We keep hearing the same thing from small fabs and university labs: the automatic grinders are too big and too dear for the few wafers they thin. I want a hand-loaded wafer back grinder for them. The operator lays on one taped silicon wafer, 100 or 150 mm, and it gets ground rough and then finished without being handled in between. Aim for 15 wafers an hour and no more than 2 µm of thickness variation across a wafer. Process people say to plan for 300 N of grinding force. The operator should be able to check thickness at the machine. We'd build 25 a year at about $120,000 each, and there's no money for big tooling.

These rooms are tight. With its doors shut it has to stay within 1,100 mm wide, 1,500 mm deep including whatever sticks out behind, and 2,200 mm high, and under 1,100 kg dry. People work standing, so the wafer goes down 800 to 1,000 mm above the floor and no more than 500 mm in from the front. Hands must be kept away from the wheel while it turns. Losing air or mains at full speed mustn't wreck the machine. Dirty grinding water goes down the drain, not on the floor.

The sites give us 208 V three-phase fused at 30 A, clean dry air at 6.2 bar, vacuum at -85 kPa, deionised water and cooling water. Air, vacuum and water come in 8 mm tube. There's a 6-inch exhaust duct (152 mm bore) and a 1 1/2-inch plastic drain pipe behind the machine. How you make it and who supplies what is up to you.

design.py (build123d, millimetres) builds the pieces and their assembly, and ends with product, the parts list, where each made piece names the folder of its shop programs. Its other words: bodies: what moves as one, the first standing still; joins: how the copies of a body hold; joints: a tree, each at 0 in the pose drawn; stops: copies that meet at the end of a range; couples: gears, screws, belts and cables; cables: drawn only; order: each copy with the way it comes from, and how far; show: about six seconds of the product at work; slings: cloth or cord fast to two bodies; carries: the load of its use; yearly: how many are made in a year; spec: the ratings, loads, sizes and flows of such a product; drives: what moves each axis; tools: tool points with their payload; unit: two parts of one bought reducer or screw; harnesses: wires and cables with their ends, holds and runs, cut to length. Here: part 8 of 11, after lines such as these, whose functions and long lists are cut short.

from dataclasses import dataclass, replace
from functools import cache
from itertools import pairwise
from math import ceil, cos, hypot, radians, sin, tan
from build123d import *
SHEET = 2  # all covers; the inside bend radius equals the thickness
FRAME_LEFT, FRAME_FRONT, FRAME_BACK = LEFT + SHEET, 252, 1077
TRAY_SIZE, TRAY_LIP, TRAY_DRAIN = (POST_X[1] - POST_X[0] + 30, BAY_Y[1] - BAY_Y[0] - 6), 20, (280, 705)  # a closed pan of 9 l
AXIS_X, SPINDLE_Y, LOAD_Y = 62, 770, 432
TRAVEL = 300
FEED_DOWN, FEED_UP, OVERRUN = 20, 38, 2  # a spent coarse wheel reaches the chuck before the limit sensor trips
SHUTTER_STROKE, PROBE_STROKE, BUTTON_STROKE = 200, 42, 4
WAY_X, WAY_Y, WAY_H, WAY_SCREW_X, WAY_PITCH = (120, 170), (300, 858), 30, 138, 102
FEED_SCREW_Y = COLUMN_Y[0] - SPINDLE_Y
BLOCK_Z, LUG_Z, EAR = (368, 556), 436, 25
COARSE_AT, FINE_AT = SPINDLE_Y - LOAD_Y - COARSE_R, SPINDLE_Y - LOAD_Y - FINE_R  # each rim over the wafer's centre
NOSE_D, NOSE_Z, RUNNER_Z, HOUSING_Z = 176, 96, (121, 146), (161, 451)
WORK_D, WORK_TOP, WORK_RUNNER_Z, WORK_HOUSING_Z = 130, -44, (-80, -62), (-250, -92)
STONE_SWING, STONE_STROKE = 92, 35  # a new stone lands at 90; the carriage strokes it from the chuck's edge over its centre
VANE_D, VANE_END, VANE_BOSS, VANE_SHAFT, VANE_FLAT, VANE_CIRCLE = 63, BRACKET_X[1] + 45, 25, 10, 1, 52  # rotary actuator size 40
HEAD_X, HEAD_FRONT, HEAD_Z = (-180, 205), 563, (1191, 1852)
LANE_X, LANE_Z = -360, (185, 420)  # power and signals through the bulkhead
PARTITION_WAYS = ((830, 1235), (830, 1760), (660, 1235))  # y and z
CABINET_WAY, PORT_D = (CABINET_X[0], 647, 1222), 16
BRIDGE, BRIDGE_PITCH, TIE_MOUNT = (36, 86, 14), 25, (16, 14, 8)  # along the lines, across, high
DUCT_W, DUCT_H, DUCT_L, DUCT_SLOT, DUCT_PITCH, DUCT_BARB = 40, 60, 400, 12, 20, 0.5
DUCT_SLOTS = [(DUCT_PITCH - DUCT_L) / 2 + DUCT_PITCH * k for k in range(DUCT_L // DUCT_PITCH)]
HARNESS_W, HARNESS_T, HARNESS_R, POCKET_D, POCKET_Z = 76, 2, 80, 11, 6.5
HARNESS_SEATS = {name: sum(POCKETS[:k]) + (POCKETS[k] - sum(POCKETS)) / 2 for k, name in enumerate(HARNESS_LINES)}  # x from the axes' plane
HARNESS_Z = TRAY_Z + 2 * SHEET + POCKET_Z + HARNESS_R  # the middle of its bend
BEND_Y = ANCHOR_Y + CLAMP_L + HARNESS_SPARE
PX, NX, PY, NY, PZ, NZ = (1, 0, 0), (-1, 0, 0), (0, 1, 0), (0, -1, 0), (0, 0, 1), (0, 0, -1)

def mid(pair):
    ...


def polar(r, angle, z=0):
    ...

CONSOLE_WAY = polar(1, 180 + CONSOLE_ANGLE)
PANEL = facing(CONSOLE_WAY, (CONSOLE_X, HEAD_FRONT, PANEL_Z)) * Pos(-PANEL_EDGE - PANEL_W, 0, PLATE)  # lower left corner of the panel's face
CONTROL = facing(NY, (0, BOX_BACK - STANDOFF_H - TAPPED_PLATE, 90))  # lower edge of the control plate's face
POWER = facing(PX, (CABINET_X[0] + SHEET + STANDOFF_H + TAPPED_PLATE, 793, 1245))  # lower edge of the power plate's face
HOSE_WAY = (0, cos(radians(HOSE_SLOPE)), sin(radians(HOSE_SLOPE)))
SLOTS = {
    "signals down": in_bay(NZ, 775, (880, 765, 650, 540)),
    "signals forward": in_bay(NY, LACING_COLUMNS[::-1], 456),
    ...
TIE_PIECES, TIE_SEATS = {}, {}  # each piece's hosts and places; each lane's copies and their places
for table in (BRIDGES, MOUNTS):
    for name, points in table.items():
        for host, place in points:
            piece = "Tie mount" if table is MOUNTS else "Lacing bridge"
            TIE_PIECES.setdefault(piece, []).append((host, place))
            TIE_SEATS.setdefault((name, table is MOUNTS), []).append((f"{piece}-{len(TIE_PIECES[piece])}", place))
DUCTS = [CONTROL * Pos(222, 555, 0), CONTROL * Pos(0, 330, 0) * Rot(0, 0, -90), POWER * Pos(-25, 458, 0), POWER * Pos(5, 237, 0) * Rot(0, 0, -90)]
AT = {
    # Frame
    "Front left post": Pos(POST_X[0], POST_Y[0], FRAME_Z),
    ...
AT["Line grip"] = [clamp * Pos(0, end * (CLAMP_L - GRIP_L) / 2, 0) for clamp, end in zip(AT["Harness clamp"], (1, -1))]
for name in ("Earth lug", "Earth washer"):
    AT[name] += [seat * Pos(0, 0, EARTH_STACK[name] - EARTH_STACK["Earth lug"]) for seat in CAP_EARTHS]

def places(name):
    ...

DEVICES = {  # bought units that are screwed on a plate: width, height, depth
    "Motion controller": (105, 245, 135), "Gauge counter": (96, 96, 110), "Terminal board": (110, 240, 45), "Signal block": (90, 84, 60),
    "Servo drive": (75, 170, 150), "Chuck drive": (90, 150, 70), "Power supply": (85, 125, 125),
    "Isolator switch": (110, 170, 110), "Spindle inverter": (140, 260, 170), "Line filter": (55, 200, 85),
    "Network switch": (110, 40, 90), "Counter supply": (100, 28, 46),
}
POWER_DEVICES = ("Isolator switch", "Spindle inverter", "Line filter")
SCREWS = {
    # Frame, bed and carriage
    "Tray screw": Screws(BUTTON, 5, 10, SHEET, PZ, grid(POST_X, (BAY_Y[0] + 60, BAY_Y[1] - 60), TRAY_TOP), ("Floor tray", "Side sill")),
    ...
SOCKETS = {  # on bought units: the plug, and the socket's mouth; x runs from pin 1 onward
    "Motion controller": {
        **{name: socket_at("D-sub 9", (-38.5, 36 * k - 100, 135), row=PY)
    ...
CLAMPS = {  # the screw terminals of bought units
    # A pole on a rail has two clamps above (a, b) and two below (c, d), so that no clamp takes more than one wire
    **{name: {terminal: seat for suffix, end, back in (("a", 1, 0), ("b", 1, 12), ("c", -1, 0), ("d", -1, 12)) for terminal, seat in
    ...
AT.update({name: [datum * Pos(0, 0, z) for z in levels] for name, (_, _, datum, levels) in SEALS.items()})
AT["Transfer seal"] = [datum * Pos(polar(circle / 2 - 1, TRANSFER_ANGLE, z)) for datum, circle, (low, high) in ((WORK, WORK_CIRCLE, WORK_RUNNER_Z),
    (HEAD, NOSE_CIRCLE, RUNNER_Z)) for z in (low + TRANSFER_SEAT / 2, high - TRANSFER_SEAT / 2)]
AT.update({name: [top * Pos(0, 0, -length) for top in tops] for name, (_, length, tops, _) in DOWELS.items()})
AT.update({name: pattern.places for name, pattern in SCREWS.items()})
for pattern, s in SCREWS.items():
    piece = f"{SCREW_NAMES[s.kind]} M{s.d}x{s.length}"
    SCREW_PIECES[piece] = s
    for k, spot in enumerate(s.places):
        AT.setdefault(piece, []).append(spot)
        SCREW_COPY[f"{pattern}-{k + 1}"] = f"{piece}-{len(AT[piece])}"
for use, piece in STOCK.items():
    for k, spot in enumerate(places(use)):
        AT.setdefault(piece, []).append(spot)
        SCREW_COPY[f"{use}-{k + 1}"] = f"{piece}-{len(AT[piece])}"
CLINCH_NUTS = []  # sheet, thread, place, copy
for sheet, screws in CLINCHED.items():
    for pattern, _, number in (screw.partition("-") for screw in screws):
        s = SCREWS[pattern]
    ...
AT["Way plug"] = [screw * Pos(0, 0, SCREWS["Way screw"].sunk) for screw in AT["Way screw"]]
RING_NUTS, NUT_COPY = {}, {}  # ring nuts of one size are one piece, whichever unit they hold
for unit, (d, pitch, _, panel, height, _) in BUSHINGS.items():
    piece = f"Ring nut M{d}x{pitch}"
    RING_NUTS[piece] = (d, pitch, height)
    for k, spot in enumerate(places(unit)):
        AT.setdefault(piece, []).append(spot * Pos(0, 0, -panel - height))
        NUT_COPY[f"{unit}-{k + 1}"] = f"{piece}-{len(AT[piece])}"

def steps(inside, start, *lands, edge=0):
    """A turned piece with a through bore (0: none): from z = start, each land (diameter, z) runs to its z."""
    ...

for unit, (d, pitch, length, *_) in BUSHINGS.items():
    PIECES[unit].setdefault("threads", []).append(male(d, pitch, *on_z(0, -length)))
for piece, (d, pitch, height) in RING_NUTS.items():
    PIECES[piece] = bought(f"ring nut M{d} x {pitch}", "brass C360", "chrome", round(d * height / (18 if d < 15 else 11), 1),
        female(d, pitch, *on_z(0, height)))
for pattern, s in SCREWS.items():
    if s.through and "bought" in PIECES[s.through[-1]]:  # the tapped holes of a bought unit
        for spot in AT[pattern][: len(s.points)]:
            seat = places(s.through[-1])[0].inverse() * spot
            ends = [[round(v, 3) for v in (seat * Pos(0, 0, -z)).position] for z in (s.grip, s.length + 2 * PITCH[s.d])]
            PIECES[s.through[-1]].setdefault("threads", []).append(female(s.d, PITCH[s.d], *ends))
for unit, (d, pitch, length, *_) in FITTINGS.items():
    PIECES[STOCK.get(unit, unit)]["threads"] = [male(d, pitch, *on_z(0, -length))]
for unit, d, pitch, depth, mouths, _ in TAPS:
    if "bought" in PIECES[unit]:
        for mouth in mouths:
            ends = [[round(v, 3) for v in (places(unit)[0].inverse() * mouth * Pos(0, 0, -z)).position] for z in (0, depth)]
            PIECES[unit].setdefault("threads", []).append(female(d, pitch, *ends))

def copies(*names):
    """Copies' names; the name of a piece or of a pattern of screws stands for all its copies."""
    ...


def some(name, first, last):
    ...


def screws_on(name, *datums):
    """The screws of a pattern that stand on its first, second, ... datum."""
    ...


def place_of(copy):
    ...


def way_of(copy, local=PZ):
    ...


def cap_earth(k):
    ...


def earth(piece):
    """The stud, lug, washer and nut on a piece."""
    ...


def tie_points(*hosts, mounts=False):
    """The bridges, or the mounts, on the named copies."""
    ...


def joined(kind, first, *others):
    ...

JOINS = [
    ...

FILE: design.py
    *joined("glue", "Upper riser", "Drain valve body", "Riser flange"),
    *joined("glue", "Plenum rim", "Riser flange"),
    # On top-hat rails
    *joined("snap", "Device rail-1", "Fuse terminals"),
    *joined("snap", "Device rail-2", "Terminal row-1", "Safety relay", "Standstill relay"),
    *joined("snap", "Device rail-3", "Breaker-1", "Contactor-1", "Contactor-2"),
    *joined("snap", "Device rail-4", "Breaker-2", "Breaker-3", "Contactor-3"),
    *joined("snap", "Device rail-5", "Terminal row-2", "Terminal row-3"),
    *joined("snap", "Device rail-6", "Terminal row-4", "Terminal row-5"),
    *joined("snap", "Device rail-7", "Terminal row-6"),
    *[[f"Contact block-{k}", f"Contactor-{k}", "snap"] for k in (1, 2, 3)],
    *[[cover, body, "snap"] for cover, body in zip(copies("Wire duct cover"), copies("Wire duct"))],
]


# ---------------------------------------------------------------- Joints


def joint(name, kind, on, copy, axis, span=None, moves=None, at=(0, 0, 0), **more):
    """A joint through the origin of the named copy, or a point of it."""
    return {"name": name, "type": kind, "on": on, "moves": moves or name, "at": tuple((place_of(copy) * Pos(at)).position), "axis": axis,
        **({"range": span} if span else {}), **more}


def latch(name, door, stud, body, turn=90):
    return joint(name, "hinge", door, stud, way_of(stud), sorted((0, turn)), holds_by=[body, stud])


def button(name, on, cap, body):
    return joint(name, "slide", on, cap, way_of(cap, NZ), (0, BUTTON_STROKE), holds_by=[body, cap])


JOINTS = [
    joint("carriage", "slide", "frame", "Carriage-1", PY, (0, TRAVEL), at=(0, 0, WAY_H)),
    joint("carriage screw", "hinge", "frame", "Carriage ball screw-1", PY),
    joint("chuck", "hinge", "carriage", "Work shaft-1", PZ, at=(0, 0, mid(WORK_HOUSING_Z))),
    joint("feed", "slide", "frame", "Slide-1", PZ, (-FEED_DOWN, FEED_UP), "head", at=(0, FEED_SCREW_Y, mid(BLOCK_Z))),
    joint("feed screw", "hinge", "frame", "Feed ball screw-1", PZ),
    joint("wheel", "hinge", "head", "Spindle shaft-1", PZ, at=(0, 0, mid(HOUSING_Z))),
    joint("conditioner", "hinge", "frame", "Conditioner shaft-1", way_of("Conditioner shaft-1", PX), (0, STONE_SWING), at=(VANE_END / 2, 0, 0)),
    joint("shutter rod", "slide", "frame", "Shutter rod-1", NZ, (0, SHUTTER_STROKE), after={"carriage": FINE_AT}),
    joint("probe", "slide", "frame", "Probe plunger-1", NZ, (0, PROBE_STROKE)),
    joint("front door", "hinge", "frame", "Front hinge leaf-1", PZ, (0, 195), after={"front latch": 90}, holds_by="hand"),
    joint("side door", "hinge", "frame", "Corner hinge leaf-1", PZ, (0, 105), after={"side latch": 90}, holds_by="hand"),
    joint("cabinet door", "hinge", "frame", "Corner hinge leaf-2", NZ, (0, 105), after={"cabinet handle": -90}, holds_by="hand"),
    joint("rear door", "hinge", "frame", "Rear hinge leaf-1", PZ, (0, 180), after={"lower rear latch": 90, "upper rear latch": 90}, holds_by="hand"),
    latch("front latch", "front door", "Door latch stud-1", "Door latch-1"),
    latch("side latch", "side door", "Door latch stud-2", "Door latch-2"),
    latch("cabinet handle", "cabinet door", "Cabinet handle-1", "Cabinet latch-1", -90),
    latch("lower rear latch", "rear door", "Rear latch paddle-1", "Rear latch-1"),
    latch("upper rear latch", "rear door", "Rear latch paddle-2", "Rear latch-2"),
    button("left button", "front door", "Start button cap-1", "Start button-1"),
    button("right button", "front door", "Start button cap-2", "Start button-2"),
    button("stop button", "frame", "Stop button cap-1", "Stop button-1"),
    joint("isolator", "hinge", "frame", "Isolator lever-1", NY, (0, 150), at=(0, 0, 26), holds_by=["Isolator base-1", "Isolator lever-1"]),
    joint("drain valve", "hinge", "frame", "Drain valve handle-1", PY, (0, 90), at=(0, 25, 0),
        holds_by=["Drain valve body-1", "Drain valve handle-1"]),
]

STOPS = [
    {"joint": name, "at": at, "between": pair}
    for name, ends, pair in (
        ("carriage", [0], ["Carriage-1", "Buffer-1"]),
        ("carriage", [TRAVEL], ["Carriage-1", "Buffer-2"]),
        ("feed", [-FEED_DOWN], ["Slide-1", "Buffer-3"]),
        ("feed", [FEED_UP], ["Slide-1", "Buffer-4"]),
        ("shutter rod", [0, SHUTTER_STROKE], ["Shutter rod-1", "Shutter cylinder-1"]),
        ("probe", [0], ["Probe plunger-1", "Probe body-1"]),
        ("probe", [PROBE_STROKE], ["Probe plunger-1", "Gauge anvil-1"]),
        ("left button", [0, BUTTON_STROKE], ["Start button cap-1", "Start button-1"]),
        ("right button", [0, BUTTON_STROKE], ["Start button cap-2", "Start button-2"]),
        ("stop button", [0, BUTTON_STROKE], ["Stop button cap-1", "Stop button-1"]),
    )
    for at in ends
]


# ---------------------------------------------------------------- Order of assembly


def first(*names):
    return [{"put": copies(*names)}]


def put(way, travel, *names):
    """The named copies go in together."""
    return [{"put": copies(*names), "from": way, "travel": travel}]


def each(way, travel, *names):
    """The named pieces go in one after the other."""
    return [step for name in names for step in put(way, travel, name)]


def led(path, *names):
    return [{"put": copies(*names), "path": path}]


def stretch(*names):
    """O-rings are opened over their seats."""
    return [{"put": copies(*names), "in_place": "opened"}]  # edge and sealing strips are laid along theirs


def along_axes(names, travel, local=PZ):
    ways = {}
    for copy in copies(*names):
        ways.setdefault(way_of(copy, local), []).append(copy)
    return [step for way, same in ways.items() for step in put(way, travel, *same)]


def fasten(name, *datums):
    return along_axes(screws_on(name, *datums) if datums else [name], SCREWS[name].length + 2)


def reach_in(screws, *moves):
    """Screws that are brought to their holes round what stands in the way; the moves lead outward."""
    found = copies(*screws)
    length = SCREWS[screws[0].partition("-")[0]].length + 2
    return led([tuple(length * v for v in way_of(found[0])), *moves], *found)


def mount(unit, *moving, numbers=None):
    """A unit goes through its panel, and its ring nut follows from behind."""
    found = []
    for k in numbers or range(1, len(places(unit)) + 1):
        found += along_axes([f"{name}-{k}" for name in (unit, *moving)], 70) + along_axes([NUT_COPY[f"{unit}-{k}"]], 60, NZ)
    return found


def group(name, *lists):
    return [{"group": name, "steps": [step for found in lists for step in found]}]


def clinch(name):
    return along_axes([nut for sheet, _, _, nut in CLINCH_NUTS if sheet == name], 5)


def earth_point(piece, *moves):
    """Stud, lug, washer and nut; the moves lead on outward."""
    return [step for copy in earth(piece) for step in led([tuple(40 * v for v in way_of(copy)), *moves], copy)]


def actuator(k):
    """Its bracket is welded to the door first."""
    return along_axes([f"Switch actuator-{k}"], 20) + fasten("Switch actuator screw", k)


def spindle_tail(k, way, *on_shaft):
    """The encoder's hub is clamped last, with the tether lying flat and the bearing air on."""
    return (put(way, 40, f"Encoder case-{k}", f"Encoder hub-{k}") + put(way, 130, f"Union bracket-{k}") + fasten("Union bracket screw", k)
        + put(way, 30, f"Encoder tether-{k}") + fasten("Tether screw", k) + list(on_shaft) + put(way, 40, f"Union body-{k}", f"Union rotor-{k}")
        + put(way, 20, f"Union fitting-{k}") + each(way, 30, *cap_earth(k)) + fasten("Earth screw", k))


def screw_drive(k, axis, way):
    bearings = [step for n in (2 * k - 1, 2 * k) for step in put(way, 80, f"Screw bearing outer-{n}", f"Screw bearing inner-{n}")]
    return (first(f"{axis} ball screw", f"{axis} ball nut") + put(way, 90, f"Bearing cap-{k}")
        + bearings + each(way, 80, f"Bearing nut-{k}", f"{axis} drive housing") + fasten("Bearing cap screw", k) + put(way, 70, f"Coupling-{k}")
        + put(way, 40, f"{axis} motor case", f"{axis} motor shaft") + fasten("Motor screw", k))


def devices(way, *names):
    return [step for name in names for step in put(way, 30, name) + fasten(f"{name} screw")]


def bridges_on(*hosts, out=None, mounts=False):
    """Each is set straight on its seat; out leads on through the housing's opening."""
    found = tie_points(*hosts, mounts=mounts)
    return [step for copy in found for step in led([tuple(60 * v for v in way_of(copy)), out], copy)] if out else along_axes(found, 15)


def mounts_on(*hosts, out=None):
    return bridges_on(*hosts, out=out, mounts=True)


SIDE_WAY = (450, 0, 0)  # out through the side door's opening

# Hinges and earth studs go on here with their doors and lugs; they are welded before painting, and the doors hung by their pins
ORDER = [
    # Frame
    *first("Front left post"), *put(PX, 50, "Cross rail-1", "Cross rail-2", "Front tie"), *put(PX, 50, "Front right post"),
    *put(PY, 50, "Side sill", "Left top rail", "Right top rail", "Latch keeper", "Cable rail"), *put(PY, 50, "Rear left post"),
    *group("rear sill", first("Rear sill"), led([(0, -5, 0), (60, 0, 0)], "Anchor nut-1"), led([(0, -5, 0), (-60, 0, 0)], "Anchor nut-2")),
    *each(PX, 50, "@rear sill", "Cross rail-3"), *put(PX, 100, "Rear right post"),
    *put(PX, 50, "Shelf bearer"), *put(PZ, 100, "Kerb", "Bed pad"), *put(PZ, 30, "Post cap"), *put(NZ, 30, "Foot plate"),
    *put(PX, 50, "Lacing panel"), *bridges_on("Front left post", "Cross rail"),
    *earth_point("Front left post"), *earth_point("Rear left post"), *earth_point("Rear right post"), *earth_point("Front tie"),
    *[step for k in range(1, 5) for step in group(f"foot {k}", first(f"Levelling foot-{k}"), put(PZ, 80, f"Foot nut-{k}"))
        + put(NZ, 70, f"@foot {k}")],
    *group("air manifold", first("Air manifold"),
        along_axes([*some("Main fitting", 1, 3), "Branch fitting", *some("Pilot fitting", 1, 2), "Safety valve"], 20)),
    *group("receiver", first("Air receiver"), along_axes(["Check valve", "Main fitting-4", "Air fitting-5"], 20)),
    *group("tray", first("Floor tray"), put(PZ, 30, "Harness trough", "Tray end"), bridges_on("Floor tray"), mounts_on("Floor tray"),
        put(NZ, 20, "Anchor nut-3"), fasten("Drain plug"), clinch("Floor tray"), put(PZ, 30, "Leak sensor"), fasten("Leak sensor screw"),
        put(PZ, 30, "@receiver"),
        reach_in(some("Receiver screw", 1, 2), (-100, 0, 0), (0, 0, 250)), along_axes(some("Receiver screw", 3, 4), 12),
        put(NX, 60, "@air manifold"), fasten("Air manifold screw"), put(PZ, 30, "Valve manifold", "Vacuum trap", "Pressure switch",
        "Flow switch"), fasten("Manifold screw"), fasten("Trap screw"),
        fasten("Pressure switch screw"), fasten("Flow switch screw"), devices(PZ, "Probe regulator", "Condensate drain"),
        put(PZ, 20, "Speed controller", "Pilot fitting-4", "Water tee-4"), fasten("Water tee screw", 3)),
    *led([(0, 0, 10), (900, 0, 0)], "@tray"), *reach_in(some("Tray screw", 1, 2), (0, 0, TRAY_LIP - SHEET), (-100, 0, 0)),
    *reach_in(some("Tray screw", 3, 4), (0, 0, TRAY_LIP), (100, 0, 0)),
    *put(PY, 30, "Door switch-3"), *fasten("Door switch screw", 3), *mounts_on("Front right post", "Cross rail"),
    *put(NY, 30, "Oil tee"), *fasten("Oil tee screw"), *put(NZ, 30, "Water tee-1"), *fasten("Water tee screw", 1),
    *put(PZ, 30, "Water tee-3"), *fasten("Rinse tee screw"),
    # Bed, carriage and column
    *group("carriage", first("Carriage"), put(NZ, 50, "Way liner"), put(NZ, 50, "Gib"), fasten("Gib screw"), put(PX, 10, "Gib nut"),
        each(NZ, 30, "Keeper shim", "Keeper"), fasten("Keeper screw"), put(PZ, 20, *some("Oil elbow", 1, 2)),
        put(PZ, 20, "Oil distributor-1"), fasten("Distributor screw", 1)),
    *group("carriage drive", screw_drive(1, "Carriage", PY), put(NY, 30, "Tail bearing outer", "Tail bearing inner")),
    *group("stop block", first("Stop block"), put(PY, 20, "Buffer-1")),
    *group("bed", first("Bed"), put(PZ, 40, *some("Limit sensor", 1, 2)), fasten("Sensor screw", 1, 2), mounts_on("Bed"), put(PZ, 40, "Way"),
        fasten("Way screw"), put(PZ, 10, "Way plug"), put(NY, 320, "@carriage"), put(PZ, 50, "Way wiper"), fasten("Wiper screw"),
        put(NY, 70, "@stop block"), fasten("Stop block screw"), put(PY, 700, "@carriage drive"), fasten("Carriage drive screw"),
        fasten("Carriage nut screw"),
        put(PZ, 30, *some("Drive dowel", 1, 2), "Nut elbow-1"), put(NY, 150, "Tail support"), fasten("Tail support screw")),
    *led([(0, 0, 5), (0, 900, 0)], "@bed"), *fasten("Bed bolt"),
    *group("column", first("Column"), put(NY, 20, "Buffer-2"), put(PZ, 260, "Buffer-3")), *put(PZ, 400, "@column"), *fasten("Column bolt"),
    *put(PZ, 70, "Column dowel"), *mounts_on("Carriage", "Column"),
    # Work spindle
    *group("work thrust plate", first("Work thrust plate"), put(PZ, 20, "Work gallery ring")),
    *group("work spacer", first("Work spacer"), put(PZ, 30, "Work thrust dowel"), put(NZ, 10, "Transfer seal-1"), put(PZ, 10, "Transfer seal-2"),
        stretch("Neck seal")),
    *group("work motor", first("Work motor housing"), put(NZ, 100, "Work stator")),
    *group("work spindle", first("Work housing"), fasten("Work gallery plug"), along_axes(["Air fitting-1"], 20),
        put(NZ, 80, "Work tail journal"), each(PZ, 90, "Work gallery seal", "Work thrust journal"), put(PZ, 340, "Work shaft"),
        each(PZ, 60, "@work spacer", "@work thrust plate"), fasten("Work thrust screw"), fasten("Work thrust plug"),
        each(NZ, 160, "Work rotor", "@work motor"), *(reach_in([f"Work motor screw-{k + 1}"], polar(60, 30 + 60 * k)) for k in range(6)),
        put(NZ, 60, "Work cap"), fasten("Work cap screw"), put(NZ, 40, "Work gland"), spindle_tail(1, NZ),
        put(PZ, 120, "Tilt adjuster")),
    *put(PZ, 30, "Charge amplifier"), *fasten("Amplifier screw"), *each(PZ, 200, "Force washer", "Tilt pin"),
    # Basin, drain and chuck
    *group("basin", first("Basin"), clinch("Basin"), put(PZ, 250, "Coaming-1", "Ledge", "Conditioner plinth", "Rinse boss", "Rim bar"),
        put(PZ, 250, "Coaming-2", "Rinse tube", "Conditioner bracket"), each(NZ, 30, "Drain sump", "Drain spigot"), put(PX, 20, "Side box"),
        each(PY, 20, "Side box end", "Hose spigot-1"), put(NY, 40, "Basin front"), put(PY, 200, "Basin back"),
        put(PZ, 140, "Bellows bar", "Oil dam"), earth_point("Basin"), mount("Level switch"), each(NZ, 70, "Drain coupling", "Drain clamp")),
    *led([(0, -5, 3), (0, 0, 900)], "@basin"), *fasten("Basin wall screw"), *fasten("Kerb screw"),
    *led([(0, 0, -120), (0, 100, 0), SIDE_WAY], "Rinse union"),
    *group("drain", first("Cross pipe"), put(PX, 40, "Drain elbow-1"), put(NX, 40, "Drain elbow-2"), put(PZ, 40, "Down pipe")),
    *led([(0, 0, -85), (400, 0, 0)], "@drain"), *put(PY, 200, "Outlet pipe"),
    # The work spindle goes in and comes out through the basin's slot
    *put(PZ, 600, "@work spindle"),
    *put(PZ, 120, "Disc spring stack"), *fasten("Hold-down screw"),
    *led([(0, 0, -150), (0, -130, 0), SIDE_WAY], "Tow bracket"), *reach_in(["Tow screw"], (0, 0, -150), SIDE_WAY),
    {"put": copies("Harness sleeve"), "in_place": "threaded"},  # laid in through the side door and rolled into its bend

    *led([(0, 0, -30), SIDE_WAY], "Line grip-1"), *led([(0, 0, 100), SIDE_WAY], "Line grip-2"),
    *led([(0, 0, -30), SIDE_WAY], "Harness clamp-1"), *reach_in(["Harness tow screw"], SIDE_WAY),
    *led([(0, 0, 100), SIDE_WAY], "Harness clamp-2"), *fasten("Harness anchor screw"),
    *group("neck plate", first("Neck plate"), fasten("Neck plate screw")), *put(PZ, 20, "Bellows runner"),
    *led([(0, 0, 55), (0, 60, 0), (0, 0, 200)], "@neck plate"),
    *led([(0, 0, 45), (0, 90, 0), (0, 0, 200)], "Front bellows"),
    *put(PZ, 150, "Rear bellows"),
    *reach_in(screws_on("Bellows bar screw", 1), (0, 45, 0), (0, 0, 400)), *reach_in(screws_on("Bellows bar screw", 2), (0, -200, 0), (0, 0, 400)),
    *fasten("Bellows neck screw"),
    *group("chuck table", first("Chuck table"), put(NZ, 20, "Table seal"), fasten("Key plug")),
    *led([(0, 0, 30), (0, 60, 0), (0, 0, 200)], "@chuck table"), *fasten("Table screw"), *put(PZ, 10, "Chuck seal"),
    *group("chuck", first("Chuck base"), put(PZ, 20, "Chuck land", "Chuck rim"), put(PZ, 20, "Porous disc", "Porous ring"),
        along_axes(["Zone screw"], 25)),
    *put(PZ, 200, "@chuck"), *along_axes([*some("Chuck screw", 1, 3), *some("Chuck screw", 5, 6)], 20),
    *reach_in(["Chuck screw-4"], (0, -6, 0), (-60, 0, 0), (0, 0, 200)),
    # Head
    *put(NY, 40, "Feed rail", *some("Limit sensor", 3, 4)), *fasten("Rail screw"), *fasten("Sensor screw", 3, 4),
    *put(PZ, 340, "Feed block-1", "Feed block-3"), *put(PZ, 20, "Oil elbow-3", "Oil elbow-5"),
    *put(PZ, 160, "Feed block-2", "Feed block-4"), *led([(0, 0, -10), (0, -60, 0)], "Oil elbow-4", "Oil elbow-6"),
    *group("motor housing", first("Motor housing"), put(PZ, 160, "Spindle stator"), stretch("Jacket seal")),
    *group("thrust plate", first("Thrust plate"), put(NZ, 20, "Gallery ring")),
    *group("thrust spacer", first("Thrust spacer"), put(PZ, 40, "Thrust dowel"), put(NZ, 10, "Transfer seal-3"), put(PZ, 10, "Transfer seal-4")),
    *group("spindle", first("Spindle housing"), fasten("Gallery plug"), put(PZ, 110, "Upper journal"), each(NZ, 120, "Gallery seal",
        "Thrust journal"), put(NZ, 530, "Spindle shaft"), each(NZ, 110, "@thrust spacer", "@thrust plate"), fasten("Thrust screw"),
        fasten("Thrust plug"), put(PZ, 230, "Water jacket"), fasten("Jacket screw"), each(PZ, 230, "Spindle rotor", "@motor housing"),
        fasten("Motor housing screw"), put(PZ, 70, "Spindle cap"), fasten("Spindle cap screw"), put(PZ, 40, "Spindle gland"),
        spindle_tail(2, PZ, *each(PZ, 80, "Slinger seal", "Slinger"), *fasten("Slinger screw")), put(NX, 20, "Pilot fitting-3")),
    *group("feed drive", screw_drive(2, "Feed", PZ), put(NZ, 300, "Top plate"), fasten("Feed drive screw"),
        led([(0, 0, 30), (-100, 0, 0)], "Drive dowel-3"), put(PZ, 30, "Drive dowel-4"), put(NZ, 20, "Buffer-4")),
    *group("guard", first("Wheel guard"), put(PZ, 30, "Nozzle block"), fasten("Nozzle block screw"), put(PZ, 20, "Water elbow"),
        along_axes(["Front nozzle"], 20, PX), along_axes(["Rear nozzle"], 20, NX)),
    *group("wheel mount", first("Wheel mount"), fasten("Mount plug"), fasten("Trim screw"), put(PZ, 20, "Mount seal")),
    *group("fine wheel", first("Fine wheel"), put(NZ, 10, "Fine segment")),
    *group("coarse wheel", first("Coarse wheel"), put(NZ, 10, "Coarse segment")),
    *group("head", first("Slide"), put(PY, 40, "Feed flag", "Oil distributor-2"), fasten("Flag screw"), fasten("Distributor screw", 2),
        put(NZ, 450, "@spindle"), *(reach_in([f"Spindle flange screw-{k + 1}"], polar(150, 30 + 60 * k)) for k in range(6)),
        along_axes(["Jacket fitting"], 20), put(PZ, 360, "@feed drive"), fasten("Feed nut screw"),
        led([tuple(7 * v for v in way_of("Nut elbow-2")), (0, 60, 0)], "Nut elbow-2"),
        each(NZ, 260, "Spindle boot", "Boot ring", "Boot clamp"), along_axes(["Air elbow"], 20), put(NZ, 70, "@guard"), fasten("Guard screw"),
        put(NZ, 70, "@wheel mount"), fasten("Mount screw"), put(NZ, 50, "@coarse wheel"), fasten("Coarse wheel screw"), put(NZ, 50, "@fine wheel"),
        fasten("Fine wheel screw")),
    *led([(0, -135, 0), (0, 0, 40), (0, -100, 0), (0, 0, 700)], "@head"), *reach_in(screws_on("Slide screw", 1, 2), (-150, 0, 0)),
    *reach_in(screws_on("Slide screw", 3, 4), (150, 0, 0)), *fasten("Top plate screw"), *put(PZ, 50, "Top plate dowel"),
    *put(PZ, 30, "Door switch-4"), *fasten("Door switch screw", 4), *mounts_on("Top plate", "Spindle cap"),
    *put(PZ, 280, "Balance cylinder-1", "Balance rod-1"), *put(PZ, 280, "Balance cylinder-2", "Balance rod-2"), *put(NZ, 20, "Balance nut"),
    *led([(7, 0, 0), (0, 0, 200)], "Air fitting-2"), *led([(-7, 0, 0), (0, 0, 200)], "Air fitting-3"),
    *group("balance regulator", first("Balance regulator"), along_axes(["Air fitting-4", "Balance tee"], 20)),
    *put(PZ, 100, "@balance regulator"), *fasten("Balance regulator screw"),
    # Chamber
    *put(PZ, 20, "Basin grommet"), *along_axes(["Conditioner case", "Conditioner shaft"], 40, PX), *fasten("Actuator screw"),
    *group("conditioner", first("Conditioner arm"), along_axes(["Stone mount"], 20, NZ), fasten("Stone screw"),
        along_axes(["Stone holder"], 20, NZ), along_axes(["Conditioner stone"], 20, NZ)),
    *put(way_of("Conditioner arm-1", NX), 16, "@conditioner"), *fasten("Arm screw"),
    *group("neck", first("Neck"), clinch("Neck")), *put(PZ, 400, "@neck"),
    *group("hood", first("Hood"), clinch("Hood"), put(PX, 20, *some("Panel grommet", 15, 17)), put(NY, 40, "Shutter guide")),
    *put(NY, 720, "@hood"), *fasten("Hood right screw"), *fasten("Hood left screw"), *fasten("Hood edge screw"), *mounts_on("Hood"),
    *reach_in(["Boot screw-1", "Boot screw-4"], (120, 0, 0), (0, 0, 700)), *reach_in(["Boot screw-2", "Boot screw-3"], (-300, 0, 0)),
    *each(PX, 30, "Splash pane", "Pane strip"), *fasten("Pane screw"),
    # Utility panel, drain and exhaust
    *group("utility panel", first("Utility panel"), clinch("Utility panel"), earth_point("Utility panel"), put(PY, 20, *some("Panel grommet", 1, 12)),
        put(PY, 20, "Supply strip", "Water tee-2"), fasten("Water tee screw", 2), mount("Supply union"),
        *(put(PY, 30, f"Filter head-{k}", f"Filter bowl-{k}", f"Filter guard-{k}") for k in range(1, 7)),
        fasten("Filter screw"), *(put(PY, 30, f"Regulator-{k}", f"Regulator dial-{k}") for k in (1, 2, 3)),
        put(PY, 30, "Water valve", "Utility plate"), fasten("Regulator screw"), fasten("Water valve screw")),
    *put(PY, 80, "@utility panel"), *fasten("Utility panel screw"), *put(PY, 30, "Lubricator pump", "Lubricator tank"), *fasten("Lubricator screw"),
    *fasten("Tank screw"), *put(PY, 30, "Anchor bracket"), *fasten("Anchor screw"),
    *each(PY, 60, "Drain tee", "Drain nipple-1", "Drain elbow-3"), *each(NZ, 50, "Drain nipple-2", "Drain union"),
    *put(PZ, 40, "Lower riser"), *put(PZ, 40, "Drain valve body", "Drain valve handle"), *each(PZ, 40, "Upper riser", "Riser flange"),
    *group("hose", first("Exhaust hose"), along_axes(["Hose clamp-1"], 40, NZ), along_axes(["Hose clamp-2"], 40)), *put(HOSE_WAY, 60, "@hose"),
    *group("plenum", first("Plenum back"), put(NY, 20, "Hose spigot-2"),
        each(PY, 110, "Plenum spacer", "Plenum rim", "Plenum top", "Plenum face", "Exhaust collar")),
    *put(HOSE_WAY, 160, "@plenum"), *fasten("Plenum screw"),
    # Control box and deck
    *group("cover bracket", first("Cover bracket"), clinch("Cover bracket")),
    *group("control box", first("Bulkhead"), put(NY, 30, *some("Plate standoff", 1, 4)), each(NY, 240, "Box shell", "Box floor", "Hinge stiffener",
        "Box rim"), clinch("Box shell"), earth_point("Box shell", (0, -150, 0)), put(PY, 20, "Corner shelf"), put(NX, 20, "@cover bracket"),
        put(PZ, 20, "Deck spacer"), bridges_on("Box shell", "Box floor", out=(0, -300, 0)), earth_point("Box floor", (0, -250, 0)),
        stretch(*some("Lane grommet", 1, 2)), put(PX, 20, "Panel grommet-13"), mounts_on("Box shell", out=(0, -300, 0))),
    *put(NY, 200, "@control box"), *fasten("Bulkhead screw"),
    *group("control plate", first("Control plate"), earth_point("Control plate"), put(PY, 20, "Board standoff"), put(NY, 20, "Interface board"),
        fasten("Board screw"), put(NY, 20, *some("Device rail", 1, 3), *some("Device rail", 6, 7), *some("Wire duct", 1, 2)),
        fasten("Device rail screw", 1, 2, 3, 6, 7), fasten("Duct screw", 1, 2), devices(NY, *(name for name in DEVICES if name not in POWER_DEVICES)),
        put(NY, 30, "Fuse terminals", "Terminal row-1", *some("Terminal row", 4, 6), "Safety relay", "Standstill relay", "Breaker-1"),
        put(NY, 30, *some("Contactor", 1, 2)), put(NY, 30, *some("Contact block", 1, 2)), put(NY, 30, "Guard post")),
    *put(NY, 260, "@control plate"), *fasten("Plate screw", 1, 2, 3, 4), *put(PX, 20, "Door switch-1"), *fasten("Door switch screw", 1),
    *group("side cover", first("Side cover"), put(NZ, 20, "Side cover floor")), *put(NX, 120, "@side cover"), *fasten("Side cover screw"),
    *group("left cover", first("Left cover"), put(PX, 20, *some("Panel grommet", 18, 20)), mounts_on("Left cover")),
    *put(PZ, 120, "@left cover"), *fasten("Left cover screw"),
    *group("gauge", first("Gauge block"), put(PZ, 20, "Gauge arm"), fasten("Gauge arm screw"), put(PZ, 50, "Probe body", "Probe plunger"),
        fasten("Probe screw")),
    *group("deck", first("Deck"), each(PZ, 20, "Gauge rest", "Gauge anvil"), put(NZ, 30, "Gauge base"), fasten("Anvil screw"), put(PZ, 20, "@gauge"),
        fasten("Gauge block screw")),
    *put(PZ, 120, "@deck"), *fasten("Deck screw"),
    # Power cabinet
    *group("cabinet roof", first("Cabinet roof"), put(NZ, 30, "Switch pad"), mounts_on("Cabinet roof")),
    *group("cabinet floor", first("Cabinet floor"), earth_point("Cabinet floor"), bridges_on("Cabinet floor")),
    *group("rear jamb", first("Rear jamb"), clinch("Rear jamb")),
    *group("cabinet", first("Cabinet shell"), clinch("Cabinet shell"), put(PX, 30, *some("Plate standoff", 5, 8)),
        put(PZ, 60, "@cabinet roof"), put(NZ, 60, "@cabinet floor"), earth_point("Cabinet shell", (0, 0, 60), (300, 0, 0)),
        put(NX, 20, "@rear jamb"), stretch("Lane grommet-3"), led([(0, 0, 60), (0, -100, 0), (260, 0, 0)], "Cabinet fan"), put(NZ, 20,
        "Fan guard-1"), fasten("Fan screw"), put(PX, 30, "Isolator base", "Isolator lever"), reach_in(["Isolator screw"], (0, -100, 0), (100, 0, 0)),
        mount("Conduit elbow"), mount("Service switch"), mount("Small socket"), put(PY, 30, "Large socket"), fasten("Socket screw"),
        led([(0, -110, 0), (200, 0, 0)], "Service outlet"), fasten("Service outlet screw"),
        bridges_on("Cabinet shell", out=(300, 0, 0)), mounts_on("Cabinet floor", out=(300, 0, 0))),
    *put(PX, 10, "Cabinet pad"), *put(PZ, 850, "@cabinet"), *put(NX, 20, "Outlet louvre"), *fasten("Outlet screw"),
    *reach_in(["Cabinet bolt"], (60, -100, 50), (250, 0, 0)),
    # Console and head cover
    *group("console", first("Console shell"), clinch("Console shell"), put(NZ, 20, "Console floor"), earth_point("Console floor"),
        mounts_on("Console shell"), bridges_on("Console floor"), put(PZ, 20, "Console roof"), put(PZ, 850, "Console partition"),
        earth_point("Console partition"),
        put(PY, 10, "Rating plate"), put(PX, 20, *some("Partition grommet", 1, 3)),
        *(put(CONSOLE_WAY, 50, f"Meter-{k}", f"Meter dial-{k}") for k in (1, 2, 3)),
        fasten("Meter screw")),
    *put(NX, 400, "@console"), *reach_in(["Console screw"], (0, 40, 250), (-350, 0, 0)),
    *[step for k in (4, 5) for step in led([(0, 0, 300), (-350, 0, 0)], f"Partition grommet-{k}")],
    *group("head cover", first("Head cover"), clinch("Head cover"), put(PY, 20, "Head roof"), put(NY, 10, "Caution plate")),
    *put(NY, 560, "@head cover"), *reach_in(["Head cover right screw"], (30, 0, 0), (0, 60, 0), (300, 0, 0)),
    *reach_in(["Head cover left screw"], (80, 0, 0), (0, -100, 0)),
    *group("power plate", first("Power plate"), clinch("Power plate"), earth_point("Power plate"),
        put(PX, 20, *some("Device rail", 4, 5), *some("Wire duct", 3, 4)), fasten("Device rail screw", 4, 5), fasten("Duct screw", 3, 4),
        devices(PX, *POWER_DEVICES, "Transformer"),
        put(PX, 30, "Breaker-2", "Breaker-3", "Terminal row-2", "Terminal row-3"),
        each(PX, 30, "Contactor-3", "Contact block-3")),
    *put(PX, 280, "@power plate"), *fasten("Plate screw", 5, 6, 7, 8), *led([(0, 0, -70), (100, 0, 0)], "Door switch-2"),
    *reach_in(screws_on("Door switch screw", 2), (0, 0, -50), (100, 0, 0)),
    *group("console panel", first("Console panel"), put(CONSOLE_WAY, 230, "Monitor", "Monitor screen"), fasten("Monitor screw"),
        put(CONSOLE_WAY, 70, "Keypad", "Counter"), fasten("Keypad screw"), fasten("Counter screw"), mount("Panel gauge"),
        mount("Stop button", "Stop button cap"), mount("Key switch"), mount("Jog lever"), mount("Speed knob"), mount("Toggle switch"),
        mounts_on("Console panel")),
    *group("shutter bracket", first("Shutter bracket"), clinch("Shutter bracket")),
    *group("access plate", first("Access plate"), put(NY, 20, "@shutter bracket"), led([(0, 0, 45), (0, -100, 0)], "Shutter cylinder", "Shutter rod"),
        put(NZ, 50, NUT_COPY["Shutter cylinder-1"]), put(PY, 20, "Panel grommet-14"), devices(PZ, "Shutter switch"),
        mounts_on("Shutter bracket", "Access plate")),
    *put(NY, 40, "@access plate"), *fasten("Access screw"),
    # The trunk harnesses are laid now, and the covers close over them
    *put(CONSOLE_WAY, 240, "@console panel"), *fasten("Console panel screw"), *put(NY, 110, "Raised box"), *fasten("Raised box screw"),
    *put(NX, 30, "Left panel"), *fasten("Left panel screw"), *put(NY, 30, "Terminal guard"), *fasten("Terminal guard screw"),
    *put(NX, 30, "Shutter track"), *put(NX, 30, "Track screw"), *put(NZ, 20, "Shutter bar"), *led([(0, 0, 22), (0, -150, 0)], "Shutter"),
    *put(NY, 10, "Shutter washer"), *fasten("Shutter screw"),
    *along_axes(["Wire duct cover"], 80),
    # Doors
    *group("head panel", first("Head panel"), put(PY, 20, "Rear hinge leaf", "Rear hinge wing"), each(NY, 20, "Rear door", "Switch bracket-4"),
        earth_point("Rear door"), actuator(4), mount("Rear latch", "Rear latch paddle"), put(NY, 20, "Rear cam"), fasten("Rear cam screw")),
    *led([(-14, 0, 0), (0, 80, 0)], "@head panel"), *fasten("Head panel screw"),
    *group("front door", first("Front door"), put(PX, 20, "Front hinge leaf", "Front hinge wing"), put(PY, 30, "Switch bracket-1"),
        earth_point("Front door"), actuator(1), put(NY, 10, "Instruction plate"), mount("Start button", "Start button cap"),
        mount("Door latch", "Door latch stud", numbers=[1]), put(PY, 10, "Door cam-1"), fasten("Door cam screw", 1),
        mounts_on("Front door")),
    *led([(16, 0, 0), (0, -80, 0)], "@front door"), *stretch("Front door seal"),
    *group("side door", first("Side door"), put(PY, 20, "Corner hinge leaf-1", "Corner hinge wing-1"), put(NX, 30, "Switch bracket-3"), actuator(3),
        earth_point("Side door"), mount("Door latch", "Door latch stud", numbers=[2]), put(NX, 10, "Door cam-2"), fasten("Door cam screw", 2)),
    *led([(0, 16, 0), (80, 0, 0)], "@side door"), *put(PY, 100, "Post sleeve"),
    *group("cabinet door", first("Cabinet door"), put(NY, 20, "Corner hinge leaf-2", "Corner hinge wing-2"), put(NX, 30, "Switch bracket-2"),
        earth_point("Cabinet door"), actuator(2), mount("Cabinet latch", "Cabinet handle"), put(NX, 10, "Cabinet cam"), fasten("Cabinet cam screw")),
    *led([(0, -14, 0), (80, 0, 0)], "@cabinet door"), *stretch("Cabinet door seal"),
]


# ---------------------------------------------------------------- Harnesses: how they are laid out
# Cables and hoses run free from tie to tie. On the two plates single wires are dressed along ducts and laced lanes.

WIRE_D = {0.14: 1, 0.25: 1.45, 0.5: 1.7, 0.75: 2.3, 1.5: 3, 2.5: 3.7, 4: 4.2, 6: 4.8}
CABLE_D = {
    "7x2.5": 12.3, "4x4 screened": 11.9, "3x4 screened robot": 10.6, "3x0.75": 5.7, "6x0.75 screened": 8.1, "4x0.75 screened": 6.9,
    "4x0.75 screened robot": 6.9, "8x0.5": 7.6, "4x0.5": 5.7, "18x0.25 screened": 9.2, "12x0.25": 7.4, "10x0.25": 6.8, "4x0.25": 4.8,
    "4x0.25 robot": 4.8, "3x0.25": 4.3, "2x0.25": 4.2, "25x0.14 screened": 8.2, "8x0.14 screened": 5.4, "8x0.14 screened robot": 5.4, "8x0.14": 4.9,
    "4x0.14 screened": 4.4, "4x0.14 screened robot": 4.4, "3x0.14": 3.5, "5x0.08 screened": 4,
}
STAND_OUT = {"M8": 30, "M12": 40, "M17": 52, "M23": 64, "D-sub": 34, "RJ45": 22, "BNC": 28, "SMA": 14, "C13": 44, "pluggable": 10, "KK": 6,
    "ferrule": 5, "screw": 2, "spade": 12, "solder": 1}  # how far a plug or a wire's end stands off its socket
HOOD_TURN = (20, 20)  # an angled D-sub hood lets its cable out this far off the socket, and this far aside
BREAKOUT, TIE_PLAY = 15, 0.3  # a branch leaves its lane in a bend of this reach; a bundle lies this far off its tie point
LOOSE_SPAN = 170  # a longer bundle gets ties of its own between two holds
DIN_47100 = ("white brown green yellow grey pink blue red black violet grey-pink red-blue white-green brown-green white-yellow yellow-brown "
    "white-grey grey-brown white-pink pink-brown white-blue brown-blue white-red brown-red white-black").split()
UNITS = {  # the tags of the wiring diagram
    "Q1": "Isolator switch-1", "Z1": "Line filter-1", "Q2": "Breaker-2", "Q3": "Breaker-3", "Q4": "Breaker-1", "T1": "Transformer-1",
    "U1": "Spindle inverter-1", "U2": "Servo drive-1", "U3": "Servo drive-2", "U4": "Chuck drive-1", "G1": "Power supply-1", "G2": "Counter supply-1",
    "F1": "Fuse terminals-1", "X7": "Terminal board-1", "KS1": "Safety relay-1", "KS2": "Safety relay-2", "KS3": "Standstill relay-1",
    "A1": "Motion controller-1", "A3": "Gauge counter-1", "A4": "Network switch-1",
    **{f"{tag}{k}": f"{name}-{k}" for tag, name, count in (("X", "Terminal row", 6), ("K", "Contactor", 3), ("KM", "Contact block", 3),
        ("B", "Signal block", 5)) for k in range(1, count + 1)},
}
HARNESSES = []


def on(copy, x=0, y=0, z=0):
    """A point of a copy."""
    return tuple((place_of(copy) * Pos(x, y, z)).position)


def to(x=None, y=None, z=None):
    """The next corner of a route; what isn't named stays."""
    return x, y, z


def neat(vector, digits=2):
    return tuple(round(v, digits) + 0 for v in vector)


def kind_of(copy):
    return copy.rpartition("-")[0]


@dataclass
class Stop:
    """An end or a hold: where the free length starts, and the way that the lines leave the end or pass the hold."""
    name: str
    at: Vector
    way: Vector
    entry: dict
    hold: bool = False
    off: Vector = None  # a tie's bundle lies this way off its seat


def end(name, by, at, out, row=None, **more):
    at, out = Vector(at), Vector(out).normalized()
    entry = {"by": by, "at": neat(at), "out": neat(out, 4), **({"row": neat(row, 4)} if row else {}), **more}
    if "exit" in more:
        return Stop(name, at + out * HOOD_TURN[0] + Vector(more["exit"]) * HOOD_TURN[1], Vector(more["exit"]), entry)
    return Stop(name, at + out * STAND_OUT.get(by.split()[0], 0), out, entry)


def end_on(name, copy, by, at, out, row=None, **more):
    """An end on a copy, given in the copy's own frame."""
    return end(name, by, on(copy, *at), way_of(copy, out), row and way_of(copy, row), on=copies(copy)[0], **more)


def plug(name, copy, socket_name, **more):
    by, seat = SOCKETS[kind_of(copy)][socket_name]
    return end_on(name, copy, by, seat.position, seat.z_axis.direction, seat.x_axis.direction, **more)


def ferrules(name, unit, pins, aside=(0, 0, 0)):
    """The wires that go together into some clamps of a unit."""
    seats = {pin: place_of(UNITS[unit]) * CLAMPS[kind_of(UNITS[unit])][pin] for pin in pins}
    middle, seat = sum((seat.position for seat in seats.values()), Vector()) / len(seats), seats[pins[0]]
    return end(name, "ferrule", middle + aside, seat.z_axis.direction, seat.x_axis.direction, on=UNITS[unit],
        pins={pin: neat(seat.position) for pin, seat in seats.items()})


def lug(name, copy):
    return end_on(name, copy.replace("lug", "washer"), "ring M6", (0, 20, 2), PY, PZ, drawn=copy)


def stud(piece):
    return lug(f"{piece} stud", earth(piece)[1])


def inline(name, by, harnesses, at, way, row, **more):
    """A pair of plugs between two harnesses; the second one's cable leaves along way."""
    return [end(name, by, at, Vector(way) * side, row, mates=f"{other.name}.{name}", **more) for side, other in zip((-1, 1), harnesses[::-1])]


def hold(name, at, along, **more):
    return Stop(name, Vector(at), Vector(along), {"at": neat(at), "along": neat(along, 4), **more}, hold=True)


def strip(name, at, along):
    """Jackets end here, and their cores go on."""
    return replace(hold(name, at, along, by="strip"), hold=False)


def tied(name, seats, lift=0, aside=0, **more):
    return [replace(hold(f"{name} {k}", (place * Pos(0, aside, lift)).position, place.x_axis.direction, tie=copy, **more), off=place.z_axis.direction)
        for k, (copy, place) in enumerate(seats, 1)]


def slots(name):
    return tied(name, SLOTS[name])


def bridges(name, lane_number):
    return tied(f"{name} {'abc'[lane_number + 1]}", TIE_SEATS[name, False], BRIDGE[2], lane_number * BRIDGE_PITCH)


def mounts(name, early=False):
    """An early tie is closed as soon as its mount is on, while a hand still reaches it."""
    return tied(f"{name} mount", TIE_SEATS[name, True], TIE_MOUNT[2], **({"after": TIE_SEATS[name, True][-1][0]} if early else {}))


def against(stops):
    """The same holds, passed the other way."""
    return [replace(stop, way=-stop.way) for stop in stops[::-1]]


def led_in(start, leave, corners, finish, arrive, least):
    """A route's points, with a corner added where it must first turn out of a stop's own way."""
    points = [start, *corners, finish]
    leads = []
    for point, way, target in ((start, leave, points[1]), (finish, arrive and -arrive, points[-2])):
        span = target - point
        straight = not way or span.get_angle(way) < 0.5
        leads.append([] if straight else [point + way * min(span.length / 3, max(span.dot(way), least))])
    return [start, *leads[0], *corners, *leads[1], finish]


def rounded(points, bend):
    """The length of a route whose corners are rounded as far as its legs allow, the bends' radii, and three points of each bend."""
    legs = [b - a for a, b in pairwise(points)]
    angles = [0, *(radians(a.get_angle(b)) for a, b in pairwise(legs)), 0]
    reach = [tan(angle / 2) for angle in angles]
    length, radii, through = sum(leg.length for leg in legs), [], []
    for k in (k for k in range(1, len(legs)) if reach[k] > 0.004):
        r = min(bend, legs[k - 1].length / (reach[k - 1] + reach[k]), legs[k].length / (reach[k] + reach[k + 1]))
        before, after = legs[k - 1].normalized(), legs[k].normalized()
        length += r * (angles[k] - 2 * reach[k])
        radii.append(r)
        through += [points[k] - before * r * reach[k], points[k] + (after - before).normalized() * r * (hypot(1, reach[k]) - 1),
            points[k] + after * r * reach[k]]
    return length, radii, through


def duct_at(point):
    """The duct that a point lies in."""
    for k, seat in enumerate(DUCTS, 1):
        x, y, z = (seat.inverse() * Pos(point)).position
        if abs(x) < DUCT_W / 2 and abs(y) < DUCT_L / 2 and 0 < z < DUCT_H:
            return f"Wire duct-{k}"


def ducts_along(points):
    """The duct, or None, at every 10 of a route."""
    return [duct_at(a + (b - a).normalized() * step) for a, b in pairwise(points) for step in range(1, ceil((b - a).length), 10)]

class Harness:
    """A tree of runs. Each wire, cable and hose finds its way through it; bundles."""

    def __init__(self, name, after, lacing_cover="ties"):
        self.name, self.after, self.cover = name, copies(after)[-1], lacing_cover
        self.stops, self.runs, self.lanes, self.wires, self.cables = {}, {}, [], [], []
        HARNESSES.append(self)

    def steps(self, route):
        steps, last = [], None
        for item in route:
            if isinstance(item, Stop):
                self.stops.setdefault(item.name, item)
            else:
                item = Vector(*(v if v is not None else tuple(last)[k] for k, v in enumerate(item)))
            steps.append(item)
            last = item.at if isinstance(item, Stop) else item
        return steps

    def lay(self, *route, **options):
        """Free runs from stop to stop, led round the corners between them; "slack" adds to each length, "bend" caps the radii."""
        steps = self.steps(route)
        stops = [k for k, step in enumerate(steps) if isinstance(step, Stop)]
        for a, b in pairwise(stops):
            self.runs.setdefault((steps[a].name, steps[b].name), (steps[a], steps[a + 1:b], steps[b], options))

    def dress(self, *route):
        """A lane for single wires. It joins any other that it touches, and a unit's clamps tap the first lane in front of them."""
        self.lanes += pairwise(step.name if isinstance(step, Stop) else neat(step) for step in self.steps(route))

    def wire(self, net, start, finish, mm2, colour, amps=None):
        self.wires.append([net, start, finish, mm2, colour, amps])

    def cable(self, kind, start, finish, cores=(), d=None, colour="grey", amps=0.05):
        """Cores: net, both pins, and the colour if it isn't the next of DIN 47100."""
        cores = [[net, str(a), str(b), *(named or [next_colour])] for (net, a, b, *named), next_colour in zip(cores, DIN_47100)]
        self.cables.append({"kind": f"{colour} {kind}" + " cable" * (kind in CABLE_D), "d": d or CABLE_D[kind], "from": start.name, "to": finish.name,
            **({"cores": [core + [amps] * (core[0] not in ("PE", "SCREEN")) for core in cores]} if cores else {})})

    def field(self, kind, start, jacket_end, cores, **more):
        """A cable whose cores go on from the jacket's end, each to its clamp. Cores: net, pin, clamp, colour."""
        self.cable(kind, start, jacket_end, [(net, pin, f"{start.name} {pin}", *colour) for net, pin, _, *colour in cores], **more)
        for (net, _, pin, colour, *amps), (_, _, clamp, *_) in zip(self.cables[-1]["cores"], cores):
            mm2 = 0.5 if colour == "screen" else float(kind.split()[0].partition("x")[2])
            self.wire(net, f"{jacket_end.name}.{pin}", clamp, mm2, colour.replace("screen", "clear"), *amps)

    def tap(self):
        """Gathers the clamps that face one slot of a lane into an end, and leads it to the lane."""
        lanes = [(Vector(a), Vector(b)) for a, b in self.lanes if isinstance(a, tuple) and isinstance(b, tuple)]
        ducts = [next(filter(None, ducts_along(lane_ends)), None) for lane_ends in lanes]
        groups, names = {}, {}
        for unit, pin in dict.fromkeys(tuple(tag.split(".")) for wire in self.wires for tag in wire[1:3] if tag.split(".")[0] not in self.stops):
            seat = place_of(UNITS[unit]) * CLAMPS[kind_of(UNITS[unit])][pin]
            out, across = seat.z_axis.direction, seat.z_axis.direction.cross(Vector(way_of(UNITS[unit])))
            place = seat.position.dot(across)
            _, k = min(((a - seat.position).dot(out), k) for k, (a, b) in enumerate(lanes) if (b - a).cross(across).length < 0.1
                and (a - seat.position).dot(out) > 0 and abs(place - (a + b).dot(across) / 2) < ((b - a).length + DUCT_PITCH) / 2)
            first = Vector(on(ducts[k], y=DUCT_SLOTS[0])).dot(across) if ducts[k] else 0
            low, high = sorted(point.dot(across) for point in lanes[k])
            station = first + DUCT_PITCH * round((min(max(place, low + 6), high - 6) - first) / DUCT_PITCH)
            groups.setdefault((unit, k, neat(across), neat(lanes[k][0] + across * (station - lanes[k][0].dot(across)))), []).append(pin)
        for (unit, k, across, point), pins in groups.items():
            across, point = Vector(across), Vector(point)
            stop = ferrules(f"{unit} {pins[0]}", unit, pins)
            gap = (point - stop.at).dot(stop.way)
            if ducts[k]:
                stop = ferrules(stop.name, unit, pins, aside=across * (point - stop.at).dot(across))
            self.dress(stop, *([stop.at + stop.way * gap / 3, point - stop.way * gap / 3] if gap > 60 else []), point)
            names |= {f"{unit}.{pin}": f"{stop.name}.{pin}" for pin in pins}
        for wire in self.wires:
            wire[1:3] = (names.get(tag, tag) for tag in wire[1:3])

    def loads(self):
        """The diameters of the lines on each stretch that is in use."""
        near, points = {}, {point: Vector(point) for ends in self.lanes for point in ends if isinstance(point, tuple)}
        stretches = list(self.runs)
        for a, b in self.lanes:
            between = []
            if a in points and b in points:
                reach = {point: (at - points[a]).length for point, at in points.items()}
                between = sorted((point for point, at in points.items() if point not in (a, b)
                    and reach[point] + (at - points[b]).length < reach[b] + 1e-4), key=reach.get)
            stretches += pairwise([a, *between, b])
        for a, b in stretches:
            near.setdefault(a, []).append(b)
            near.setdefault(b, []).append(a)
        loads = {}
        for start, finish, d in [(a.split(".")[0], b.split(".")[0], WIRE_D[mm2]) for _, a, b, mm2, *_ in self.wires] + [
                (cable["from"], cable["to"], cable["d"]) for cable in self.cables]:
            came, front = {start: None}, [start]
            for node in front:
                for other in (other for other in near[node] if other not in came):
                    came[other] = node
                    front.append(other)
            while finish != start:
                for a, b in ((finish, came[finish]), (came[finish], finish)):
                    loads.setdefault(a, {}).setdefault(b, []).append(d)
                finish = came[finish]
        return loads

    def place(self, node, loads):
        """Where a stop or a corner lies; a tie holds its bundle against the seat."""
        if isinstance(node, tuple):
            return Vector(node)
        stop = self.stops[node]
        if not stop.off:
            return stop.at
        bundle = max((1.2 * hypot(*lines) if lines[1:] else lines[0]) for lines in loads[node].values())
        return stop.at + stop.off * (bundle / 2 + TIE_PLAY)

    def free_runs(self, loads):
        for (a, b), (start, corners, finish, options) in self.runs.items():
            d, options = max(loads[a][b]), dict(options)
            points = led_in(self.place(a, loads), start.way, corners, self.place(b, loads), finish.way if "along" in finish.entry else -finish.way,
                5 * d)
            if options.get("dressed"):
                yield {"via": [a, 0, *map(neat, points[1:-1]), b], **options}
                continue
            length, _, through = rounded(points, options.pop("bend", 200))
            kept = [points[0]]
            for point in through:
                if min((point - kept[-1]).length, (point - points[-1]).length) > 2 * d:
                    kept.append(point)
            if len(loads[a][b]) > 3 and length > LOOSE_SPAN:
                options["cover"] = "ties"
            length = (ceil(length) if length > 60 else round(length, 1)) + options.pop("slack", 0)
            yield {"via": [a, length, *(neat(point, 1) for point in kept[1:]), b], **options}

    def dressed_runs(self, loads):
        """Runs from breakout to breakout. A breakout lies a bend's reach from its corner, on the side of the thickest bundle."""
        nodes, chains = [node for node, near in loads.items() if isinstance(node, str) or len(near) > 2], {}
        for node, step in ((node, step) for node in nodes for step in loads[node] if (node, step) not in self.runs and (step, node) not in self.runs):
            chain = [node, step]
            while chain[-1] not in nodes:
                chain.append(next(other for other in loads[chain[-1]] if other != chain[-2]))
            chains[node, chain[-1]] = chain
        routes = {}
        for key, chain in chains.items():
            points = [self.place(node, loads) for node in chain]
            leave, arrive = (self.stops[node].way * (-1 if "along" in self.stops[node].entry and self.stops[node].way.dot(span) < 0 else 1)
                if isinstance(node, str) else None for node, span in ((key[0], points[1] - points[0]), (key[1], points[-2] - points[-1])))
            routes[key] = led_in(points[0], leave, points[1:-1], points[-1], arrive and -arrive, BREAKOUT)
        trunks = {node: max((key for key in chains if key[0] == node), key=lambda key: hypot(*loads[node][chains[key][1]]))
            for node in nodes if isinstance(node, tuple)}
        breakouts = {}
        for k, (node, key) in enumerate(trunks.items(), 1):
            leg = routes[key][1] - routes[key][0]
            shared = len(routes[key]) > 2 or trunks.get(key[1]) == key[::-1]
            breakouts[node] = hold(f"breakout {k}", Vector(node) + leg.normalized() * min(BREAKOUT, leg.length * (0.45 if shared else 0.75)),
                leg.normalized())
            self.stops[breakouts[node].name] = breakouts[node]
        for key in (key for key in chains if nodes.index(key[0]) < nodes.index(key[1])):
            points = routes[key]
            for node, way in zip(key, (key, key[::-1])):
                if node in breakouts:
                    points = [breakouts[node].at, *points[trunks[node] == way:]]
                points = points[::-1]
            corners = [neat(b) for a, b, c in zip(points, points[1:], points[2:]) if (b - a).get_angle(c - b) > 0.5]
            ducts, lines = ducts_along(points), loads[key[0]][chains[key][1]]
            lies_in = max(ducts, key=ducts.count)
            cover = {"in": lies_in} if lies_in and ducts.count(lies_in) > max(0.6 * len(ducts), 4) else {}
            if self.cover == "twisted" or not any(ducts) and len(lines) > 2 and len(ducts) > 4:
                cover["cover"] = self.cover
            a, b = (breakouts[node].name if node in breakouts else node for node in key)
            yield {"via": [a, 0, *corners, b], "dressed": True, **cover}

    def listed(self):
        self.tap()
        loads = self.loads()
        runs = [*self.free_runs(loads), *self.dressed_runs(loads)]
        return {"name": self.name, "after": self.after, "runs": runs, "cables": self.cables,
            "ends": {name: stop.entry for name, stop in self.stops.items() if not stop.hold},
            "holds": {name: {**stop.entry, "at": neat(self.place(name, loads))} for name, stop in self.stops.items() if stop.hold},
            "wires": [[net, a, b, f"{mm2:g} mm2 {colour}", *([amps] if amps else [])] for net, a, b, mm2, colour, amps in self.wires]}


# ---------------------------------------------------------------- Harnesses: electric
# Supplies
#   208 V three-phase and earth, 30 A: conduit, fused isolator Q1, line filter Z1, breakers Q2 (20 A) and Q3 (10 A)
#   Wheel, 3.7 kW: Q2, contactor K3, inverter U1. Axes: Q3, X2, feeder, X4, breaker Q4, contactors K1 and K2 in series, drives U2 to U4
#   115 V: transformer T1 (fuses 2 x 4 A and 5 A; X2 is bridged to its frame), X2; fan and service outlet; by the feeder to X5, both 24 V supplies,
#     monitor and lubricator
#   24 V, 10 A: G1, the bridged 2 A fuses F1, and back by X6. Its 0 V is earthed at G1
#   Earth: the earthing terminals of X2, X4 and X5, and from them both plates, cabinet, box, frame and console;
#     straps to doors, basin and utility panel
# Safety
#   KS1: stop button and four door switches in series, in two channels. It drops K1 and K2 and has the inverter brake the wheel; its delayed contacts
#     then take off the torque and drop K3. The mirror contacts KM1 to KM3 close its reset loop
#   KS2: both start buttons and the shutter's switch. The shutter closes only while both buttons are held, and the wheel runs only while it is down;
#     its valve lifts it only after the standstill relay KS3 has seen the wheel's encoder stop
# Terminal board X7: 1 to 28 go to the controller, 29 to 40 are linked in pairs, 41 to 54 are +24 V, 55 to 76 are 0 V, and 77 to 80 take screens
# Blocks: B1 valves, B2 console switches, B3 keypads, B4 handler and lamp sockets, B5 states of the safety relays and the lubricator

TRUNKS_AFTER, PLATE_Y, PLATE_X = "Access screw", CONTROL.position.Y, POWER.position.X
PHASES, EARTH_WIRE, PLUS_WIRE, MINUS_WIRE = ("L1", "L2", "L3"), "green-yellow", "blue", "white-blue"
PANEL_SLACK, DOOR_SLACK = 40, 40
INLET_AMPS, WHEEL_AMPS, FEEDER_AMPS, DRIVE_AMPS, CONTROL_AMPS = 24, 16, 8, 3.5, 4
SIGNAL, PAIR, PLUS, MINUS, SCREEN = ((f"X7.{k}" for k in range(first, last + 1)) for first, last in ((1, 28), (29, 40), (41, 54), (55, 76), (77, 80)))
LINKED = {net: (next(PAIR), next(PAIR)) for net in ("IN1", "IN2", "IN3", "METER1", "METER2", "METER3")}  # the field's clamp, and the board's
RISER_X, CROSS_Z, CABINET_DUCT_Y, CABINET_DUCT_Z = DUCTS[0].position.X, DUCTS[1].position.Z, DUCTS[2].position.Y, DUCTS[3].position.Z
SHORT_X, BLOCK_LANE_X, RELAY_LANE_Z, BREAKER_LANE_Z = SLOTS["plate"][0][1].position.X, 30, 595, 1652
DEPTHS = {"bus": 9, "24 V": 20, "upper": 34, "mains": 42, "base": 48, "buttons": 12}  # of each harness's lanes, off the control plate


def lanes_of(name):
    return PLATE_Y - DEPTHS[name]


def grips(line):
    """A line's way through the energy chain: both grips, and the corners of the bend."""
    x, (upper, lower) = AXIS_X + HARNESS_SEATS[line], (HARNESS_Z + side * HARNESS_R for side in (1, -1))
    moving, fixed = (hold(f"{line} grip {k}", (x, place.position.Y, z), PY, by=f"Line grip-{k}")
        for k, (place, z) in enumerate(zip(AT["Line grip"], (upper, lower)), 1))
    return moving, (x, BEND_Y + HARNESS_R, upper), to(z=lower), replace(fixed, way=-fixed.way)


def through_chain(harness, line, before, after):
    moving, *bend, fixed = grips(line)
    harness.lay(*before, moving)
    harness.lay(moving, *bend, fixed, bend=HARNESS_R, chain=True, **{"in": "Harness sleeve-1"})
    harness.lay(fixed, *after)


def to_console(y, z=PARTITION_WAYS[0][1]):
    """Down through a way of the partition, from the head's side to the console's."""
    return (HEAD_X[0] + 40, y, z + 40), (HEAD_X[0] - 42, y, z - 40)


def cabinet_way(lane_number):
    x, y, z = CABINET_WAY
    return x, y - BRIDGE_PITCH * lane_number, z - 6


def into_box(z):
    """Through a way of the bulkhead."""
    return (LANE_X, FRAME_FRONT + 15, z), to(y=FRAME_FRONT - 15)


def behind_panel(x, y, depth):
    return tuple((PANEL * Pos(x, y, -depth)).position)
